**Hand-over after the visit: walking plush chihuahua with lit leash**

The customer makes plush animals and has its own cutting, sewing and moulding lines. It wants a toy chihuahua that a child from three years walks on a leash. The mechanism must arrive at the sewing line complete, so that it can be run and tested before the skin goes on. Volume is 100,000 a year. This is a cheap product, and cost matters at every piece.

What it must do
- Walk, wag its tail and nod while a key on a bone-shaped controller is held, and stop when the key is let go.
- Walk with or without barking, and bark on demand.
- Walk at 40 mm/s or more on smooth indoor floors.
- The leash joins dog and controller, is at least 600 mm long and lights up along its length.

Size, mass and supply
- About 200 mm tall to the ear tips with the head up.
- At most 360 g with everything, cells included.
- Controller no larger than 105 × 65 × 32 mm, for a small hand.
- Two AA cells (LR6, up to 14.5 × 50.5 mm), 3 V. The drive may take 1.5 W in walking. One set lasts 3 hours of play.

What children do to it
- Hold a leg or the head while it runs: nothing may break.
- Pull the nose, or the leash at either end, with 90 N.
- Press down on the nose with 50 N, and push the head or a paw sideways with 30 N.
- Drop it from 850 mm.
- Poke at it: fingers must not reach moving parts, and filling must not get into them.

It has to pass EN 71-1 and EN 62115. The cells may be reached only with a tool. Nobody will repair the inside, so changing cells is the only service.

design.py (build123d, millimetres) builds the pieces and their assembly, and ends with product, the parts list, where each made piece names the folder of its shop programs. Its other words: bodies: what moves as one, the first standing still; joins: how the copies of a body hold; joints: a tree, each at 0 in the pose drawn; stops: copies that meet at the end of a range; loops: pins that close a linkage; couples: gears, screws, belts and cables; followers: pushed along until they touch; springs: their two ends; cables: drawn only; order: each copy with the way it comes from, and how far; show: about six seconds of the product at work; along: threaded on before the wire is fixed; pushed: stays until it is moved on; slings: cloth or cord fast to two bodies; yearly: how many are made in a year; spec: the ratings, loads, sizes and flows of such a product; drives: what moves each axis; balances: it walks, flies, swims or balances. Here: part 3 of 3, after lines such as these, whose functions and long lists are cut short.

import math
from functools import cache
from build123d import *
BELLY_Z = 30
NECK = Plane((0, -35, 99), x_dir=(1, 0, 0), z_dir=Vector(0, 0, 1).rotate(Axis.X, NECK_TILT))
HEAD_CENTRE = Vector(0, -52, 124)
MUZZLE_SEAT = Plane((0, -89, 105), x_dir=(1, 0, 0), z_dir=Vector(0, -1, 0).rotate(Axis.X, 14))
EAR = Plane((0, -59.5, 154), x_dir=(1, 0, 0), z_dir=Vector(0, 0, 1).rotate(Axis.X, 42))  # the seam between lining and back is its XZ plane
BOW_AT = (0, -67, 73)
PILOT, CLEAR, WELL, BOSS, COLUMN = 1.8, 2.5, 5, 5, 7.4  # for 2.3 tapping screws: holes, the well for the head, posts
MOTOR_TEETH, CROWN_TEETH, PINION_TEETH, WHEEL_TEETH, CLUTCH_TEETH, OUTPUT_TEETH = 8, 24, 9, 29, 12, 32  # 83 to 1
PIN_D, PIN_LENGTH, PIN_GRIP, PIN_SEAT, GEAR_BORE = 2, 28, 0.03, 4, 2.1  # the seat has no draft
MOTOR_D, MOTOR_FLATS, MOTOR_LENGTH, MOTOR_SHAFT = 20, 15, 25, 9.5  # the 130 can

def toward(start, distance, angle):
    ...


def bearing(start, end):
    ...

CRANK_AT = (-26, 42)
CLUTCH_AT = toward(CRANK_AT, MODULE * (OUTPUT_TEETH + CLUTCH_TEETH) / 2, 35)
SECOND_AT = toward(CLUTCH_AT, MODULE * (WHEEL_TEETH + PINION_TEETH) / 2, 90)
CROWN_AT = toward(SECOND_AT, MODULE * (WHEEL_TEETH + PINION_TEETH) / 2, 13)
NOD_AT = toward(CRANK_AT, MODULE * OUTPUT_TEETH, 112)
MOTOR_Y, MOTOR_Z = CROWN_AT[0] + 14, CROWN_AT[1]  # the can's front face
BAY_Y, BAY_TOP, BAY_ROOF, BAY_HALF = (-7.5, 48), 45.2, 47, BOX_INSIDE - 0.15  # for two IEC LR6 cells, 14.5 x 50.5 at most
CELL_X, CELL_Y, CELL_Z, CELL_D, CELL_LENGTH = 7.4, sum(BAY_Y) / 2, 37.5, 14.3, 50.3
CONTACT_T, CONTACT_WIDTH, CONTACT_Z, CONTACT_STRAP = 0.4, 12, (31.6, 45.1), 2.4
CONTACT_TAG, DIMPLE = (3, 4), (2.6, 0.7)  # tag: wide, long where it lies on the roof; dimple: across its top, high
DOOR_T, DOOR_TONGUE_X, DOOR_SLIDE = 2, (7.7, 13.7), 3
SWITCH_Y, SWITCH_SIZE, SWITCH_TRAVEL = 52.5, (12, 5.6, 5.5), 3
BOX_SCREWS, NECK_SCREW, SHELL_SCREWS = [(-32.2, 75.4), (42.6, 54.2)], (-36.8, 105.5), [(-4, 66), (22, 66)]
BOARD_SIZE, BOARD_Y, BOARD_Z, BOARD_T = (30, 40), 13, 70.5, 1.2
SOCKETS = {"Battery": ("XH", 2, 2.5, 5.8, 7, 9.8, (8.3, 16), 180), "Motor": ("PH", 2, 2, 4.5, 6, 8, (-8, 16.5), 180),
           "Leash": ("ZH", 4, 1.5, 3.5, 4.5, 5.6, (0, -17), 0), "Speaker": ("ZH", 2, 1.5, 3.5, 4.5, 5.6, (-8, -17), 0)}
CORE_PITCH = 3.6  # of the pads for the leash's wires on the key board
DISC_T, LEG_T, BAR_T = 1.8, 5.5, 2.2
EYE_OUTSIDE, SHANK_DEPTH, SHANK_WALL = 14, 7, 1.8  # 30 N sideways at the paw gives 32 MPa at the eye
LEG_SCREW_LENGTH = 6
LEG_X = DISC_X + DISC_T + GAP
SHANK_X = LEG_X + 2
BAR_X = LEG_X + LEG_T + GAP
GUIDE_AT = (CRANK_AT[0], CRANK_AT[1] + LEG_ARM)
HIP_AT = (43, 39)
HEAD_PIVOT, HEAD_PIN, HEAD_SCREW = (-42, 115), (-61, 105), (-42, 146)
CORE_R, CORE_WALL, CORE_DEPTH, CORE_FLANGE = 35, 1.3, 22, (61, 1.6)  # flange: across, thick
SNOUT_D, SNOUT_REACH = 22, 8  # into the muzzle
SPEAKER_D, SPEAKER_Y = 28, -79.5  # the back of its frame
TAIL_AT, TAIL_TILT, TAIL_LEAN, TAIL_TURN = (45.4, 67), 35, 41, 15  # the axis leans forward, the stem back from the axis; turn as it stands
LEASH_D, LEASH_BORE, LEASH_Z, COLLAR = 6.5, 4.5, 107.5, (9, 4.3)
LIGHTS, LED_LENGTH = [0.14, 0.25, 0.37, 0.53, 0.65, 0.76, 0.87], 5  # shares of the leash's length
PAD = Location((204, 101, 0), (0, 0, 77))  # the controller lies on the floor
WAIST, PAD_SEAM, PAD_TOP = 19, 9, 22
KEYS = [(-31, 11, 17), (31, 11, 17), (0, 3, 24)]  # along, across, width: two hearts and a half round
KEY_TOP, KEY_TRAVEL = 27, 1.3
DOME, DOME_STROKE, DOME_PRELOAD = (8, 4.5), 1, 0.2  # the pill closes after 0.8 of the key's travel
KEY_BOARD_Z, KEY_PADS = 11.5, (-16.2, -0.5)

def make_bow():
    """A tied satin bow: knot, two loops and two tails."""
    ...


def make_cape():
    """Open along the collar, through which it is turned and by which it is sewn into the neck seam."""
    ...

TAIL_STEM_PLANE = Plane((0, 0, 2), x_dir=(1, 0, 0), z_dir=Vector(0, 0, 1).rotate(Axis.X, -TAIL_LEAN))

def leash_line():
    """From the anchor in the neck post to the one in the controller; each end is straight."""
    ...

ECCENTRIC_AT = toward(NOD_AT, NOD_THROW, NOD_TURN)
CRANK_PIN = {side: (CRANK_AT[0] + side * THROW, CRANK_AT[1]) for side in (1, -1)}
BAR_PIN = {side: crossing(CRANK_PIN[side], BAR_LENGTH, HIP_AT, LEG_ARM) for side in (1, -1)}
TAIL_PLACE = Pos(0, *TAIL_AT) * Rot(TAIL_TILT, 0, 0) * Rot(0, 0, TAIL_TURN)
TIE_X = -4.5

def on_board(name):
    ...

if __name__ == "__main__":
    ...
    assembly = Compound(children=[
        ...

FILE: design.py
        Pos() * make_cape(),  # Cape-1
        Pos(*BOW_AT) * make_bow(),  # Bow-1
    ])

TAN, WHITE, PINK = "#d9a97c fabric", "#f4f2f2 fabric", "#f2a2dc fabric"


def made(material, finish, *names, **more):
    return {name: {"folder": name.lower().replace(" ", "_"), "material": material, "finish": finish, **more} for name in names}


def tapping(length):
    return [{"male": True, "d": 2.3, "pitch": -1, "from": [0, 0, 0], "to": [0, 0, -length]}]


MOTOR, SWITCH = "130-size brushed DC motor 3 V 1.5 W, with knurled shaft and 100 nF suppressor", "slide switch SPDT 6 V 2 A"
pieces = {
    **made("ABS", "#ece6d6 plastic", "Gearbox left", "Gearbox right", "Battery box", "Battery door", "Body shell left", "Body shell right",
           "Head core left", "Head core right"),
    **made("PA6", "black plastic", "Front leg left", "Front leg right", "Rear leg left", "Rear leg right"),
    **made("ABS", "black plastic", "Nose", set=True),
    **made("ABS", "#f8f8fc plastic", "Controller top", "Controller bottom"),
    **made("ABS", "#d9187f plastic", "Heart key", "Middle key"),
    **made("acetal (POM)", "white plastic", "Motor pinion", "Second gear", "Output gear", "Clutch ring", "Crank disc", "Side bar", "Head rod",
           "Tail lever"),
    **made("PA6", "#efe9d8 plastic", "Crown gear", "Clutch wheel", "Nod gear", "Nose washer"),
    **made("PA6", "#efe9d8 plastic", "Clutch pinion", set=True),
    **made("PVC", "#f5b9c8 plastic", "Leash collar"),
    **made("cold-heading steel C10C", "nickel", "Crankshaft"),
    **made("stainless steel 304", "stainless steel", "Clutch spring"),
    **made("stainless steel 304", "stainless steel", "Tail spring", flexible=True),
    **made("stainless steel 304", "nickel", "Cell spring"),
    **made("steel DC01", "nickel", "Bridge contact", "Cell contact", set=True),
    **made("FR4", "green", "Main board", "Key board"),
    **made("fabric", TAN, "Chest panel", "Rump panel", "Belly panel", "Front sleeve left", "Front sleeve right", "Rear sleeve left",
           "Rear sleeve right", "Tail sleeve", "Shoulder panel left", "Shoulder panel right", "Neck panel left", "Neck panel right",
           "Upper nape strip", "Lower nape strip", "Face panel", "Head back panel", "Head liner", "Ear left", "Ear right"),
    **made("fabric", "#e0b288 fabric", "Muzzle"),
    **made("fabric", WHITE, "Bib", "Throat panel", "Tail tip", "Ear lining left", "Ear lining right", "Eye white"),
    **made("fabric", "#101014 fabric", "Eye"),
    **made("fabric", PINK, "Cape", "Cheek"),
    "Bow": {"bought": "tied satin ribbon bow, 8 mm", "material": "fabric", "finish": "#e2469e fabric", "grams": 0.4},
    "Head filling": {"bought": "polyester fibre filling", "material": "foam", "finish": "white fabric", "grams": 7},
    "Muzzle filling": {"bought": "polyester fibre filling, a tuft", "material": "foam", "finish": "white fabric", "grams": 1},
    "Tail filling": {"bought": "bonded polyester wadding, a roll", "material": "foam", "finish": "white fabric", "grams": 0.4},
    **{f"{end} wadding {side}": {"bought": "bonded polyester wadding, a pad", "material": "foam", "finish": "white fabric", "grams": 0.4}
       for end in ("Front", "Rear") for side in ("left", "right")},
    "Leash tube": {"bought": "soft PVC tube 6.5 x 4.5", "material": "PVC", "finish": "#f7b6c6 translucent plastic", "tube": LEASH_D, "flexible": True,
                   "grams": 15},

    "Leash LED": {"bought": "red chip LED 2 V 5 mA in a resin bead", "finish": "#ff4f9a plastic", "material": "acrylic", "grams": 0.1},
    "Key dome": {"bought": "self-adhesive silicone key dome 8 mm with carbon pill", "material": "silicone", "finish": "grey rubber", "grams": 0.1},
    "Motor": {"bought": MOTOR, "material": "steel", "finish": "zinc steel", "grams": 12},
    "Motor rotor": {"bought": MOTOR, "material": "steel", "finish": "steel", "grams": 5},
    "Speaker": {"bought": "speaker 28 mm 8 ohm 0.25 W", "material": "ABS", "finish": "black plastic", "grams": 5},
    "Slide switch": {"bought": SWITCH, "material": "steel", "finish": "nickel", "grams": 0.7},
    "Switch knob": {"bought": SWITCH, "material": "PA6", "finish": "black plastic", "grams": 0.1},
    "Cell": {"bought": "CELL AA", "grams": 23},
    "Gear pin": {"bought": f"ISO2338 {PIN_D}x{PIN_LENGTH}"},
    "Screw": {"bought": "TAPPING 2.3x8"},
    "Leg screw": {"bought": f"washer-head tapping screw 2.3 x {LEG_SCREW_LENGTH}, blunt", "material": "steel", "finish": "zinc steel", "grams": 0.5,
                  "threads": tapping(LEG_SCREW_LENGTH)},
    "Retaining washer": {"bought": "nylon retaining washer M2, 4.5 x 0.5", "material": "PA6", "finish": "white plastic", "grams": 0.01},
    **{f"{name} {part}": {"bought": f"JST {series} {kind}, {pins} poles", "material": "PA6", "finish": "white plastic", "grams": round(0.1 * pitch, 1)}
       for name, (series, pins, pitch, *_) in SOCKETS.items() for part, kind in (("socket", "top-entry header"), ("plug", "crimp housing"))},
    "Cable tie": {"bought": "cable tie 2.5 x 100", "material": "PA6", "finish": "white plastic", "grams": 0.1},
    "Door screw": {"bought": "ISO7045 M2x6"},
    "Door nut": {"bought": "ISO4032 M2"},
}
X, Y, Z = (1, 0, 0), (0, 1, 0), (0, 0, 1)
LEFT, RIGHT, FRONT, REAR, UP, DOWN = X, (-1, 0, 0), (0, -1, 0), Y, Z, (0, 0, -1)
SIDES = {"left": 1, "right": -1}


def hinge(name, on, at, x=0, **more):
    return {"name": name, "type": "hinge", "on": on, "moves": name, "at": [x, *at], "axis": X, **more}


def put(copies, way=None, travel=40, **more):
    return {"put": copies.split(", "), **({"from": way, "travel": travel} if way else {}), **more}


def joined(how, *pairs):
    """A name without a number is the piece's only copy."""
    return [[*(name if name[-1].isdigit() else f"{name}-1" for name in pair), how] for pair in pairs]


def numbered(name, *numbers):
    return ", ".join(f"{name}-{n}" for n in numbers)


def in_pad(x, y, z):
    return tuple((PAD * Pos(x, y, z)).position)


def at_plug(name, pin):
    """The way of a lead out of its plug: where it is crimped in, and a little above."""
    _, pins, pitch, _, _, top, *_ = SOCKETS[name]
    return [(on_board(name) * Pos((pin - (pins + 1) / 2) * pitch, -0.5, top + up)).position for up in (0, 2)]


def in_leash(start, end, aside=0, up=0):
    """Points along the leash between two shares of its length, so far beside and above its middle."""
    count = math.ceil(70 * (end - start))
    shares = [start + (end - start) * k / count for k in range(count + 1)]
    sideways = [(leash_line() % share).cross(Vector(Z)).normalized() for share in shares]
    return [leash_line() @ share + way * aside + way.cross(leash_line() % share) * up for share, way in zip(shares, sideways)]


def to_leash(pin, aside):
    """From the leash's plug through a loop of slack, and up the neck post."""
    return [*at_plug("Leash", pin), *(Vector(p) + (0.8 * aside, 0, 0) for p in (*SLACK_LOOP, *IN_NECK))]


def from_cells(pin, aside):
    """From the battery box's roof round the motor, through the board's notch and into the plug."""
    way = [(3, 40, 48.6), (9, 31, 50), (12.3, 28, 57), (11.3, 29, 64.5), (6.5, 31, 68.8), (2, 31.6, 71.5), (2, 31.8, 80), (4.5, 30.8, 85.5)]
    return [*(Vector(p) + (aside, aside, 0) for p in way), *reversed(at_plug("Battery", pin))]


def lead(colour, *points, d=1):
    """A wire through points (x, y, z), or (body, x, y, z) where it has left the frame."""
    points = [tuple(p) for p in points]
    places = [Vector(p[-3:]) for p in points]
    ways = [(places[min(k + 1, len(places) - 1)] - places[max(k - 1, 0)]).normalized() for k in range(len(places))]
    return {"d": d, "finish": f"{colour} plastic",
            "through": [[p[0] if len(p) > 3 else "frame", tuple(at), tuple(way)] for p, at, way in zip(points, places, ways)]}


def round_post(at, start, end):
    """Points of a cord that lies round a column, between two angles."""
    return [toward(at, COLUMN / 2 + 0.7, start + (end - start) * k / 6) for k in range(7)]


KEY_NAMES = {"walk key": "Heart key-1", "play key": "Heart key-2", "bark key": "Middle key-1"}
ALONG_TAIL = tuple((TAIL_PLACE * TAIL_STEM_PLANE).z_dir)
LEG_MID = LEG_X + LEG_T / 2
SLACK_LOOP = [(0, -1, 83), (1, 7, 84), (5, 11, 82), (8, 6, 81), (5, -1, 82), (0.5, -6, 81.5)]
IN_NECK = [(0, -9.5, 78.3), (0, -12.5, 76.6), (0, -17, 77.3), (0, -25, 85), (0, -30.8, 97), (0, -31.3, 104), (0, -29, LEASH_Z - 0.4)]
MOTOR_TAG_Y, CONTACT_TAG_Y = MOTOR_Y + MOTOR_LENGTH + 0.8, BAY_Y[1] - CONTACT_TAG[1] / 2

product = {
    "name": "Walking plush chihuahua toy with lit leash",
    "yearly": 100000,
    "pieces": pieces,
    "balances": True,
    "bodies": {
        "frame": ["Gearbox right-1"],
        "crank": ["Crankshaft-1", "Output gear-1", "Crank disc-1", "Crank disc-2", "Leg screw-3", "Leg screw-7"],
        "clutch": ["Clutch pinion-1", "Clutch wheel-1", "Clutch spring-1", "Clutch ring-1"],
        "second gear": ["Second gear-1"],
        "crown gear": ["Crown gear-1"],
        "rotor": ["Motor rotor-1", "Motor pinion-1"],
        "nod gear": ["Nod gear-1"],
        "head rod": ["Head rod-1"],
        "front left leg": ["Front leg left-1", "Front sleeve left-1", "Front wadding left-1"],
        "front right leg": ["Front leg right-1", "Front sleeve right-1", "Front wadding right-1"],
        "rear left leg": ["Rear leg left-1", "Rear sleeve left-1", "Rear wadding left-1", "Leg screw-4"],
        "rear right leg": ["Rear leg right-1", "Rear sleeve right-1", "Rear wadding right-1", "Leg screw-8"],
        "left bar": ["Side bar-1"],
        "right bar": ["Side bar-2"],
        "tail": ["Tail lever-1", "Tail spring-1", "Tail sleeve-1", "Tail tip-1", "Tail filling-1"],
        "head": ["Head core left-1", "Head core right-1", "Screw-8", "Screw-9", "Speaker-1", "Cable tie-1", "Head filling-1", "Face panel-1",
                 "Head back panel-1", "Muzzle-1", "Muzzle filling-1", "Nose-1", "Nose washer-1", "Eye white-1", "Eye white-2", "Eye-1", "Eye-2",
                 "Cheek-1", "Cheek-2", "Ear left-1", "Ear right-1", "Ear lining left-1", "Ear lining right-1", "Head liner-1", "Head liner-2"],
        "switch": ["Switch knob-1"],
        **{name: [copy] for name, copy in KEY_NAMES.items()},
    },
    "joins": [
        *joined("press", ("Motor pinion", "Motor rotor"), ("Output gear", "Crankshaft"), ("Crank disc-1", "Crankshaft"),
                ("Crank disc-2", "Crankshaft"), ("Tail spring", "Tail lever"), ("Door nut", "Battery box"),
                *((f"Gear pin-{n}", "Gearbox right") for n in (1, 2, 3, 4)), *((f"{name} plug", f"{name} socket") for name in SOCKETS)),
        *joined("stake", ("Clutch pinion", "Clutch ring"), ("Nose", "Nose washer"), ("Nose", "Muzzle"),
                *((contact, "Battery box") for contact in ("Bridge contact", "Cell contact-1", "Cell contact-2"))),
        *joined("solder", ("Cell spring-1", "Bridge contact"), ("Cell spring-2", "Cell contact-2"),
                *((f"{name} socket", "Main board") for name in SOCKETS)),
        *joined("tie", ("Cable tie", "Head core right")),
        # Solvent on the collars, the domes' own adhesive, and hot melt on the speaker, round the battery door, in the paws and on the skull
        *joined("glue", ("Leash collar-1", "Leash tube"), ("Leash collar-2", "Leash tube"), *((f"Key dome-{n}", "Key board") for n in (1, 2, 3)),
                ("Speaker", "Head core right"), ("Belly panel", "Gearbox left"), ("Belly panel", "Gearbox right"),
                *((f"{end} wadding {side}", f"{end} {part} {side}") for end in ("Front", "Rear") for part in ("leg", "sleeve") for side in SIDES),
                *((cloth, f"Head core {side}") for n, side in enumerate(SIDES, 1) for cloth in ("Face panel", f"Head liner-{n}"))),
        *joined("sew", ("Chest panel", "Rump panel"), ("Bib", "Chest panel"), ("Belly panel", "Chest panel"), ("Belly panel", "Rump panel"),
                ("Tail sleeve", "Rump panel"), ("Tail tip", "Tail sleeve"), ("Face panel", "Head back panel"), ("Muzzle", "Face panel"),
                ("Throat panel", "Face panel"), ("Throat panel", "Chest panel"), ("Cape", "Rump panel"), ("Cape", "Head back panel"),
                ("Bow", "Cape"), ("Head liner-1", "Head liner-2"), ("Upper nape strip", "Head back panel"), ("Lower nape strip", "Rump panel"),
                *((f"Head liner-{n}", skin) for n in (1, 2) for skin in ("Face panel", "Head back panel"))),
        *(join for side in SIDES for join in joined(
            "sew", (f"Front sleeve {side}", "Chest panel"), (f"Rear sleeve {side}", "Rump panel"), (f"Shoulder panel {side}", "Chest panel"),
            (f"Shoulder panel {side}", "Rump panel"), (f"Ear {side}", "Head back panel"), (f"Ear lining {side}", "Face panel"),
            (f"Ear lining {side}", f"Ear {side}"), (f"Neck panel {side}", "Throat panel"), (f"Neck panel {side}", "Face panel"),
            (f"Neck panel {side}", "Head back panel"), (f"Neck panel {side}", "Rump panel"),
            (f"Neck panel {side}", "Upper nape strip"), (f"Neck panel {side}", "Lower nape strip"))),
        *(join for n in (1, 2) for join in joined("sew", (f"Eye white-{n}", "Face panel"), (f"Eye-{n}", f"Eye white-{n}"),
                                                  (f"Cheek-{n}", "Face panel"))),
    ],
    "joints": [
        hinge("crank", "frame", CRANK_AT),
        hinge("clutch", "frame", CLUTCH_AT),
        hinge("second gear", "frame", SECOND_AT),
        hinge("crown gear", "frame", CROWN_AT),
        {"name": "rotor", "type": "hinge", "on": "frame", "moves": "rotor", "at": [0, MOTOR_Y, MOTOR_Z], "axis": Y},
        hinge("nod gear", "frame", NOD_AT),
        hinge("head rod", "nod gear", ECCENTRIC_AT),
        hinge("head", "frame", HEAD_PIVOT, range=[-8, 7]),
        *(hinge(f"front {name} leg", "crank", CRANK_PIN[side], side * LEG_MID) for name, side in SIDES.items()),
        *(hinge(f"{name} bar", "crank", CRANK_PIN[side], side * (BAR_X + BAR_T / 2)) for name, side in SIDES.items()),
        hinge("rear left leg", "frame", HIP_AT, LEG_MID, range=[-1, 26]),
        hinge("rear right leg", "frame", HIP_AT, -LEG_MID, range=[-26, 1]),
        {"name": "tail", "type": "hinge", "on": "frame", "moves": "tail", "at": [0, *TAIL_AT], "axis": tuple(Vector(Z).rotate(Axis.X, TAIL_TILT)),
         "range": [-40, 1]},
        {"name": "switch", "type": "slide", "on": "frame", "moves": "switch", "at": [0, SWITCH_Y, BELLY_Z + 3], "axis": RIGHT,
         "range": [0, SWITCH_TRAVEL]},
        *({"name": name, "type": "slide", "on": "frame", "moves": name, "at": in_pad(x, y, PAD_TOP), "axis": DOWN, "range": [0, KEY_TRAVEL]}
          for name, (x, y, _) in zip(KEY_NAMES, KEYS)),
    ],
    "stops": [
        *({"joint": name, "at": at, "between": [copy, stop]} for name, copy in KEY_NAMES.items()
          for at, stop in ((0, "Controller top-1"), (KEY_TRAVEL, "Key board-1"))),
        *({"joint": "switch", "at": at, "between": ["Switch knob-1", "Slide switch-1"]} for at in (0, SWITCH_TRAVEL)),
    ],
    "loops": [
        *({"type": "slot", "between": [f"front {name} leg", "frame"], "at": [side * LEG_MID, *GUIDE_AT], "axis": X,
           "along": [0, *toward((0, 0), 1, bearing(CRANK_PIN[side], GUIDE_AT))]} for name, side in SIDES.items()),
        *({"between": [f"{name} bar", f"rear {name} leg"], "at": [side * (BAR_X + BAR_T / 2), *BAR_PIN[side]], "axis": X}
          for name, side in SIDES.items()),
        {"between": ["head rod", "head"], "at": [0, *HEAD_PIN], "axis": X},
    ],
    "followers": [{"joint": "tail", "between": ["Tail lever-1", "Rear leg left-1"], "pushed": True}],
    "couples": [
        {"follows": "clutch", "drive": "crank", "ratio": -OUTPUT_TEETH / CLUTCH_TEETH, "between": ["Clutch pinion-1", "Output gear-1"]},
        {"follows": "second gear", "drive": "clutch", "ratio": -WHEEL_TEETH / PINION_TEETH, "between": ["Second gear-1", "Clutch wheel-1"]},
        {"follows": "crown gear", "drive": "second gear", "ratio": -WHEEL_TEETH / PINION_TEETH, "between": ["Crown gear-1", "Second gear-1"]},
        {"follows": "rotor", "drive": "crown gear", "ratio": CROWN_TEETH / MOTOR_TEETH, "between": ["Motor pinion-1", "Crown gear-1"]},
        {"follows": "nod gear", "drive": "crank", "ratio": -1, "between": ["Nod gear-1", "Output gear-1"]},
    ],
    # 0.8 mN m at 8,000 rpm through 83 to 1 at 60%. Walking asks 14 mN m on average and 21 at most. The clutch slips at 70; with 0.55 ohm
    # in cells, contacts, fuse and MOSFETs the motor stalls at 106 on new cells, and at 85 on cells of 1.2 V.
    "drives": [{"joint": "crank", "by": ["Motor-1", "Motor rotor-1"], "rated": 0.04, "peak": 0.07, "speed": 578, "brake": False}],
    "slings": [*([f"{end.title()} sleeve {side}-1", "frame", f"{end} {side} leg"] for end in ("front", "rear") for side in SIDES),
               ["Tail sleeve-1", "frame", "tail"],
               *([f"{name}-1", "frame", "head"] for name in ("Cape", "Throat panel", "Neck panel left", "Neck panel right", "Upper nape strip"))],
    "springs": [{"copy": f"Key dome-{n}", "from": ["frame", in_pad(x, y, KEY_BOARD_Z + BOARD_T)],
                 "to": [name, in_pad(x, y, KEY_BOARD_Z + BOARD_T + DOME[1] - DOME_PRELOAD)]}
                for n, (name, (x, y, _)) in enumerate(zip(KEY_NAMES, KEYS), 1)],
    # One rail: 3 V from two AA cells in series, through the slide switch, a 1.1 A resettable fuse and MOSFET Q4, which blocks reversed cells;
    # 0.45 A walking, 1.1 A stalled. Cells, motor, leash and speaker each come with their leads and a keyed plug of their own size.
    # Motor: MOSFET Q1 with flyback diode, by the red and black leads. Speaker: transistor Q3, by the two leads behind the neck post.
    # Leash: three white wires for key A, key B and plus, and a pink pair from LED to LED, whose return Q2 switches through 27 ohms: 5 mA each.
    # An aramid braid of 1 mm (900 N, 350 at its knots) is tied round a column at each end and takes the pull: 90 N stretches it 2 mm,
    # and the wires have 30 mm of slack at each end. Every key runs the one motor, for legs, head and tail; letting go of it stops the motor.
    "cables": [
        lead("red", (CELL_X, CONTACT_TAG_Y, BAY_ROOF + CONTACT_T), (6.8, 48.5, 49), (4.3, 52, 46.5), (3.5, SWITCH_Y, 40.3)),
        lead("red", (0, SWITCH_Y, 40.3), (0.5, SWITCH_Y, 45.5), (1.5, 49.5, 49), *from_cells(1, 0.45)),
        lead("black", (-CELL_X, CONTACT_TAG_Y, BAY_ROOF + CONTACT_T), (-5, 44, 48.8), *from_cells(2, -0.45)),
        *(lead(colour, (tag, MOTOR_TAG_Y, MOTOR_Z + 4.9), (0.6 * tag + 0.4 * x, MOTOR_TAG_Y + 0.4, 67.5), (x, 32, 71.5), (x, 32, 79),
               (x - 2.5, 31, 83.5), *reversed(at_plug("Motor", pin))) for colour, tag, x, pin in (("red", 5, -1, 1), ("black", -5, -2.4, 2))),
        *(lead("yellow", *at_plug("Speaker", pin),
               *((x + 0.45 * s, y, z) for x, y, z in ((-7, -10, 83), (-5.5, -15, 87.5), (-5.5, -19.6, 98), (-5.5, -19.7, 112), (-5, -22.5, 118),
                                                      (-2, -27.5, 124), (1, -29, 132))),
               *(("head", TIE_X + x, HEAD_SCREW[0] + y + 0.42 * s, HEAD_SCREW[1] - COLUMN / 2 - down)
                 for x, y, down in ((6, 2, 2), (2, 0, 0.5), (-2, 0, 0.5), (-6, -4, 3))),
               ("head", 2 * s - 4, -64, 131), ("head", 4 * s, SPEAKER_Y + 3, HEAD_CENTRE.Z), d=0.8) for pin, s in ((1, -1), (2, 1))),
        *(lead("white", *to_leash(pin, 0.55 * s), *in_leash(0, 1, 0.55 * s, 0.45), in_pad(-0.5 * s - 0.6, 10.3, PAD_SEAM), in_pad(-4, 8 + 0.4 * s, 8.8),
               *(in_pad(x, y, z + 0.6 * s) for x, y, z in ((-11, 4, 5.5), (-22, 2.5, 5), (-28, -3, 5), (-23, -8, 5.5))),
               *(in_pad(KEY_PADS[0] + s * CORE_PITCH, KEY_PADS[1] - y, KEY_BOARD_Z - z) for y, z in ((3, 3.5), (0, 0))), d=0.5)
          for pin, s in ((1, -1), (2, 0), (4, 1))),
        *(lead("pink", *to_leash(pin, aside), *in_leash(0, LIGHTS[0], aside), d=0.5) for pin, aside in ((3, -1.6), (4, 1.6))),
        *(lead("pink", *in_leash(start + LED_LENGTH / leash_line().length, end, aside), d=0.5) for start, end in zip(LIGHTS, LIGHTS[1:])
          for aside in (-1.6, 1.6)),
        {**lead("white", *((0, *at) for at in round_post(NECK_SCREW, 380, 80)), *in_leash(0, 1, up=-0.5),
                *(in_pad(*at, PAD_SEAM - 0.9) for at in round_post(KEYS[2][:2], 40, -270))), "finish": "#e8d27a fabric"},
    ],
    "order": [
        {"group": "clutch", "steps": [put("Clutch pinion-1"), put("Clutch wheel-1", RIGHT, 15), put("Clutch spring-1", RIGHT, 15),
                                      put("Clutch ring-1", RIGHT, 8)]},
        {"group": "motor", "steps": [put("Motor-1, Motor rotor-1"), put("Motor pinion-1", FRONT, 10)]},
        {"group": "crankshaft", "steps": [put("Crankshaft-1"), put("Output gear-1", LEFT, 25)]},
        {"group": "eccentric", "steps": [put("Nod gear-1"), put("Head rod-1", RIGHT, 10)]},
        {"group": "bridge", "steps": [put("Bridge contact-1"), put("Cell spring-1", REAR, 8)]},
        {"group": "minus contact", "steps": [put("Cell contact-2"), put("Cell spring-2", FRONT, 8)]},
        {"group": "battery box", "steps": [put("Battery box-1"), put("@bridge", DOWN, 25), put("@minus contact", DOWN, 25),
                                           put("Cell contact-1", DOWN, 25), put("Door nut-1", UP, 18), put("Slide switch-1, Switch knob-1", UP, 22)]},
        {"group": "main board", "steps": [put("Main board-1"), put(", ".join(f"{name} socket-1" for name in SOCKETS), UP, 10)]},
        {"group": "leash", "steps": [put("Leash tube-1"), put(numbered("Leash LED", *range(1, len(LIGHTS) + 1)), in_place="threaded"),
                                     put("Leash collar-1", FRONT, 6), put("Leash collar-2", tuple(leash_line() % 1), 6)]},
        {"group": "key board", "steps": [put("Key board-1"), put(numbered("Key dome", 1, 2, 3), UP, 10)]},
        {"group": "controller", "steps": [put("Controller top-1"), put(", ".join(KEY_NAMES.values()), DOWN, 25), put("@key board", DOWN, 20),
                                          put("@leash", DOWN, 20), put("Controller bottom-1", DOWN, 20),
                                          put(numbered("Screw", 10, 11, 12, 13), DOWN, 20)]},
        # The right half lies on a fixture that backs its crank disc, so that the crankshaft stands in its bearing from the start
        put("Gearbox right-1"),
        put(numbered("Gear pin", 1, 2, 3, 4), LEFT), put("Crank disc-2", RIGHT, 20),
        put("Crown gear-1", LEFT), put("@clutch", LEFT), put("@crankshaft", LEFT), put("@eccentric", LEFT), put("Second gear-1", LEFT),
        put("@battery box", LEFT), put("@motor", LEFT), put("@main board", LEFT), put("Tail lever-1", LEFT, 15), put("@controller", LEFT, 15),
        put("Gearbox left-1", LEFT, 30), put(numbered("Screw", 1, 2, 3), LEFT, 25),
        put("Crank disc-1", LEFT, 20), put("Tail spring-1", ALONG_TAIL, 15), put("Battery plug-1, Motor plug-1, Leash plug-1", UP, 10),
        put("Head core right-1", RIGHT, 20), put("Speaker-1", LEFT, 25), put("Cable tie-1", in_place="tied"),
        put("Head core left-1", LEFT, 25), put(numbered("Screw", 8, 9), LEFT, 45), put("Speaker plug-1", UP, 10),
        *(step for name, way, n, s in (("left", LEFT, 1, 0), ("right", RIGHT, 2, 4)) for step in (
            put(f"Front leg {name}-1, Rear leg {name}-1", way, 15), put(f"Side bar-{n}", way, 10),
            put(numbered("Leg screw", s + 1, s + 2, s + 3, s + 4), way, 10), put(f"Body shell {name}-1", way, 30),
            put(numbered("Screw", 2 * n + 2, 2 * n + 3), way, 20))),
        put("Front wadding left-1, Front wadding right-1, Rear wadding left-1, Rear wadding right-1", DOWN, 25),
        put("Head liner-1", LEFT, 30), put("Head liner-2", RIGHT, 30),
        put("Belly panel-1", DOWN, 40),
        put("Rump panel-1", REAR, 90), put("Chest panel-1", FRONT, 50), put("Bib-1", FRONT, 15),
        put("Shoulder panel left-1", LEFT, 35), put("Shoulder panel right-1", RIGHT, 35),
        put("Upper nape strip-1, Lower nape strip-1", LEFT, 20),
        put("Neck panel left-1", LEFT, 35), put("Neck panel right-1", RIGHT, 35), put("Throat panel-1", FRONT, 20),
        put("Front sleeve left-1, Front sleeve right-1, Rear sleeve left-1, Rear sleeve right-1", DOWN, 35),
        put("Tail sleeve-1", UP, 50), put("Tail filling-1", ALONG_TAIL, 45), put("Tail tip-1", UP, 20),
        put("Cape-1", REAR, 90), put("Bow-1", FRONT, 15),
        {"group": "muzzle", "steps": [put("Muzzle-1"), put("Nose-1", tuple(MUZZLE_SEAT.z_dir), 12),
                                      put("Nose washer-1", tuple(-MUZZLE_SEAT.z_dir), 25),
                                      put("Muzzle filling-1", tuple(-MUZZLE_SEAT.z_dir), 20)]},
        {"group": "face", "steps": [put("Face panel-1"), put("Eye white-1, Eye white-2, Cheek-1, Cheek-2", FRONT, 15), put("Eye-1, Eye-2", FRONT, 15),
                                    put("@muzzle", tuple(MUZZLE_SEAT.z_dir), 15)]},
        put("Head filling-1", in_place="poured"),
        put("@face", tuple(-NECK.y_dir), 70), put("Head back panel-1", tuple(NECK.y_dir), 60),
        *(step for side, way in SIDES.items() for step in (
            {"group": f"{side} ear", "steps": [put(f"Ear {side}-1"), put(f"Ear lining {side}-1", tuple(-EAR.y_dir), 15)]},
            put(f"@{side} ear", (0.7 * way, 0, 0.7), 20))),
        put("Cell-1, Cell-2", DOWN, 45), put("Retaining washer-1", DOWN, 10),
        {"put": ["Battery door-1"], "path": [[0, -DOOR_SLIDE - 0.3, 0], [0, 0, -35]]},
        put("Door screw-1", DOWN, 12),
    ],
    "show": [
        {"move": {"play key": KEY_TRAVEL}, "seconds": 0.3},
        {"light": True, "seconds": 0.2},
        {"move": {"crank": 2880}, "seconds": 5, "steady": True},
        {"light": False, "move": {"play key": 0}, "seconds": 0.4},
    ],
    # Loads: the 90 N pull of the toy tests on nose and leash, a child's hand on a paw and on the head, and the cells on the door in a fall.
    "spec": {"size": [None, None, 200], "grams": 290, "volts": 3, "watts": 1.5, "run_hours": 3, "use": "toy", "drop_mm": 850,
             "loads": [{"on": "Nose-1", "newtons": 90, "way": tuple(MUZZLE_SEAT.z_dir)}, {"on": "Leash collar-1", "newtons": 90, "way": REAR},
                       {"on": "Leash collar-2", "newtons": 90, "way": tuple(-(leash_line() % 1))},
                       {"on": "Head core left-1", "newtons": 50, "way": DOWN, "at": tuple(MUZZLE_SEAT.from_local_coords((1, SNOUT_D / 2 - 1, 2)))},
                       {"on": "Head core left-1", "newtons": 30, "way": RIGHT, "at": [10, HEAD_CENTRE.Y, HEAD_CENTRE.Z + CORE_R - 2]},
                       {"on": "Battery door-1", "newtons": 110, "way": DOWN},
                       *({"on": f"{end} leg left-1", "newtons": 30, "way": LEFT, "at": [SHANK_X + SHANK_WALL, y, 3]}
                         for end, y in (("Front", -18), ("Rear", 35)))]},
}
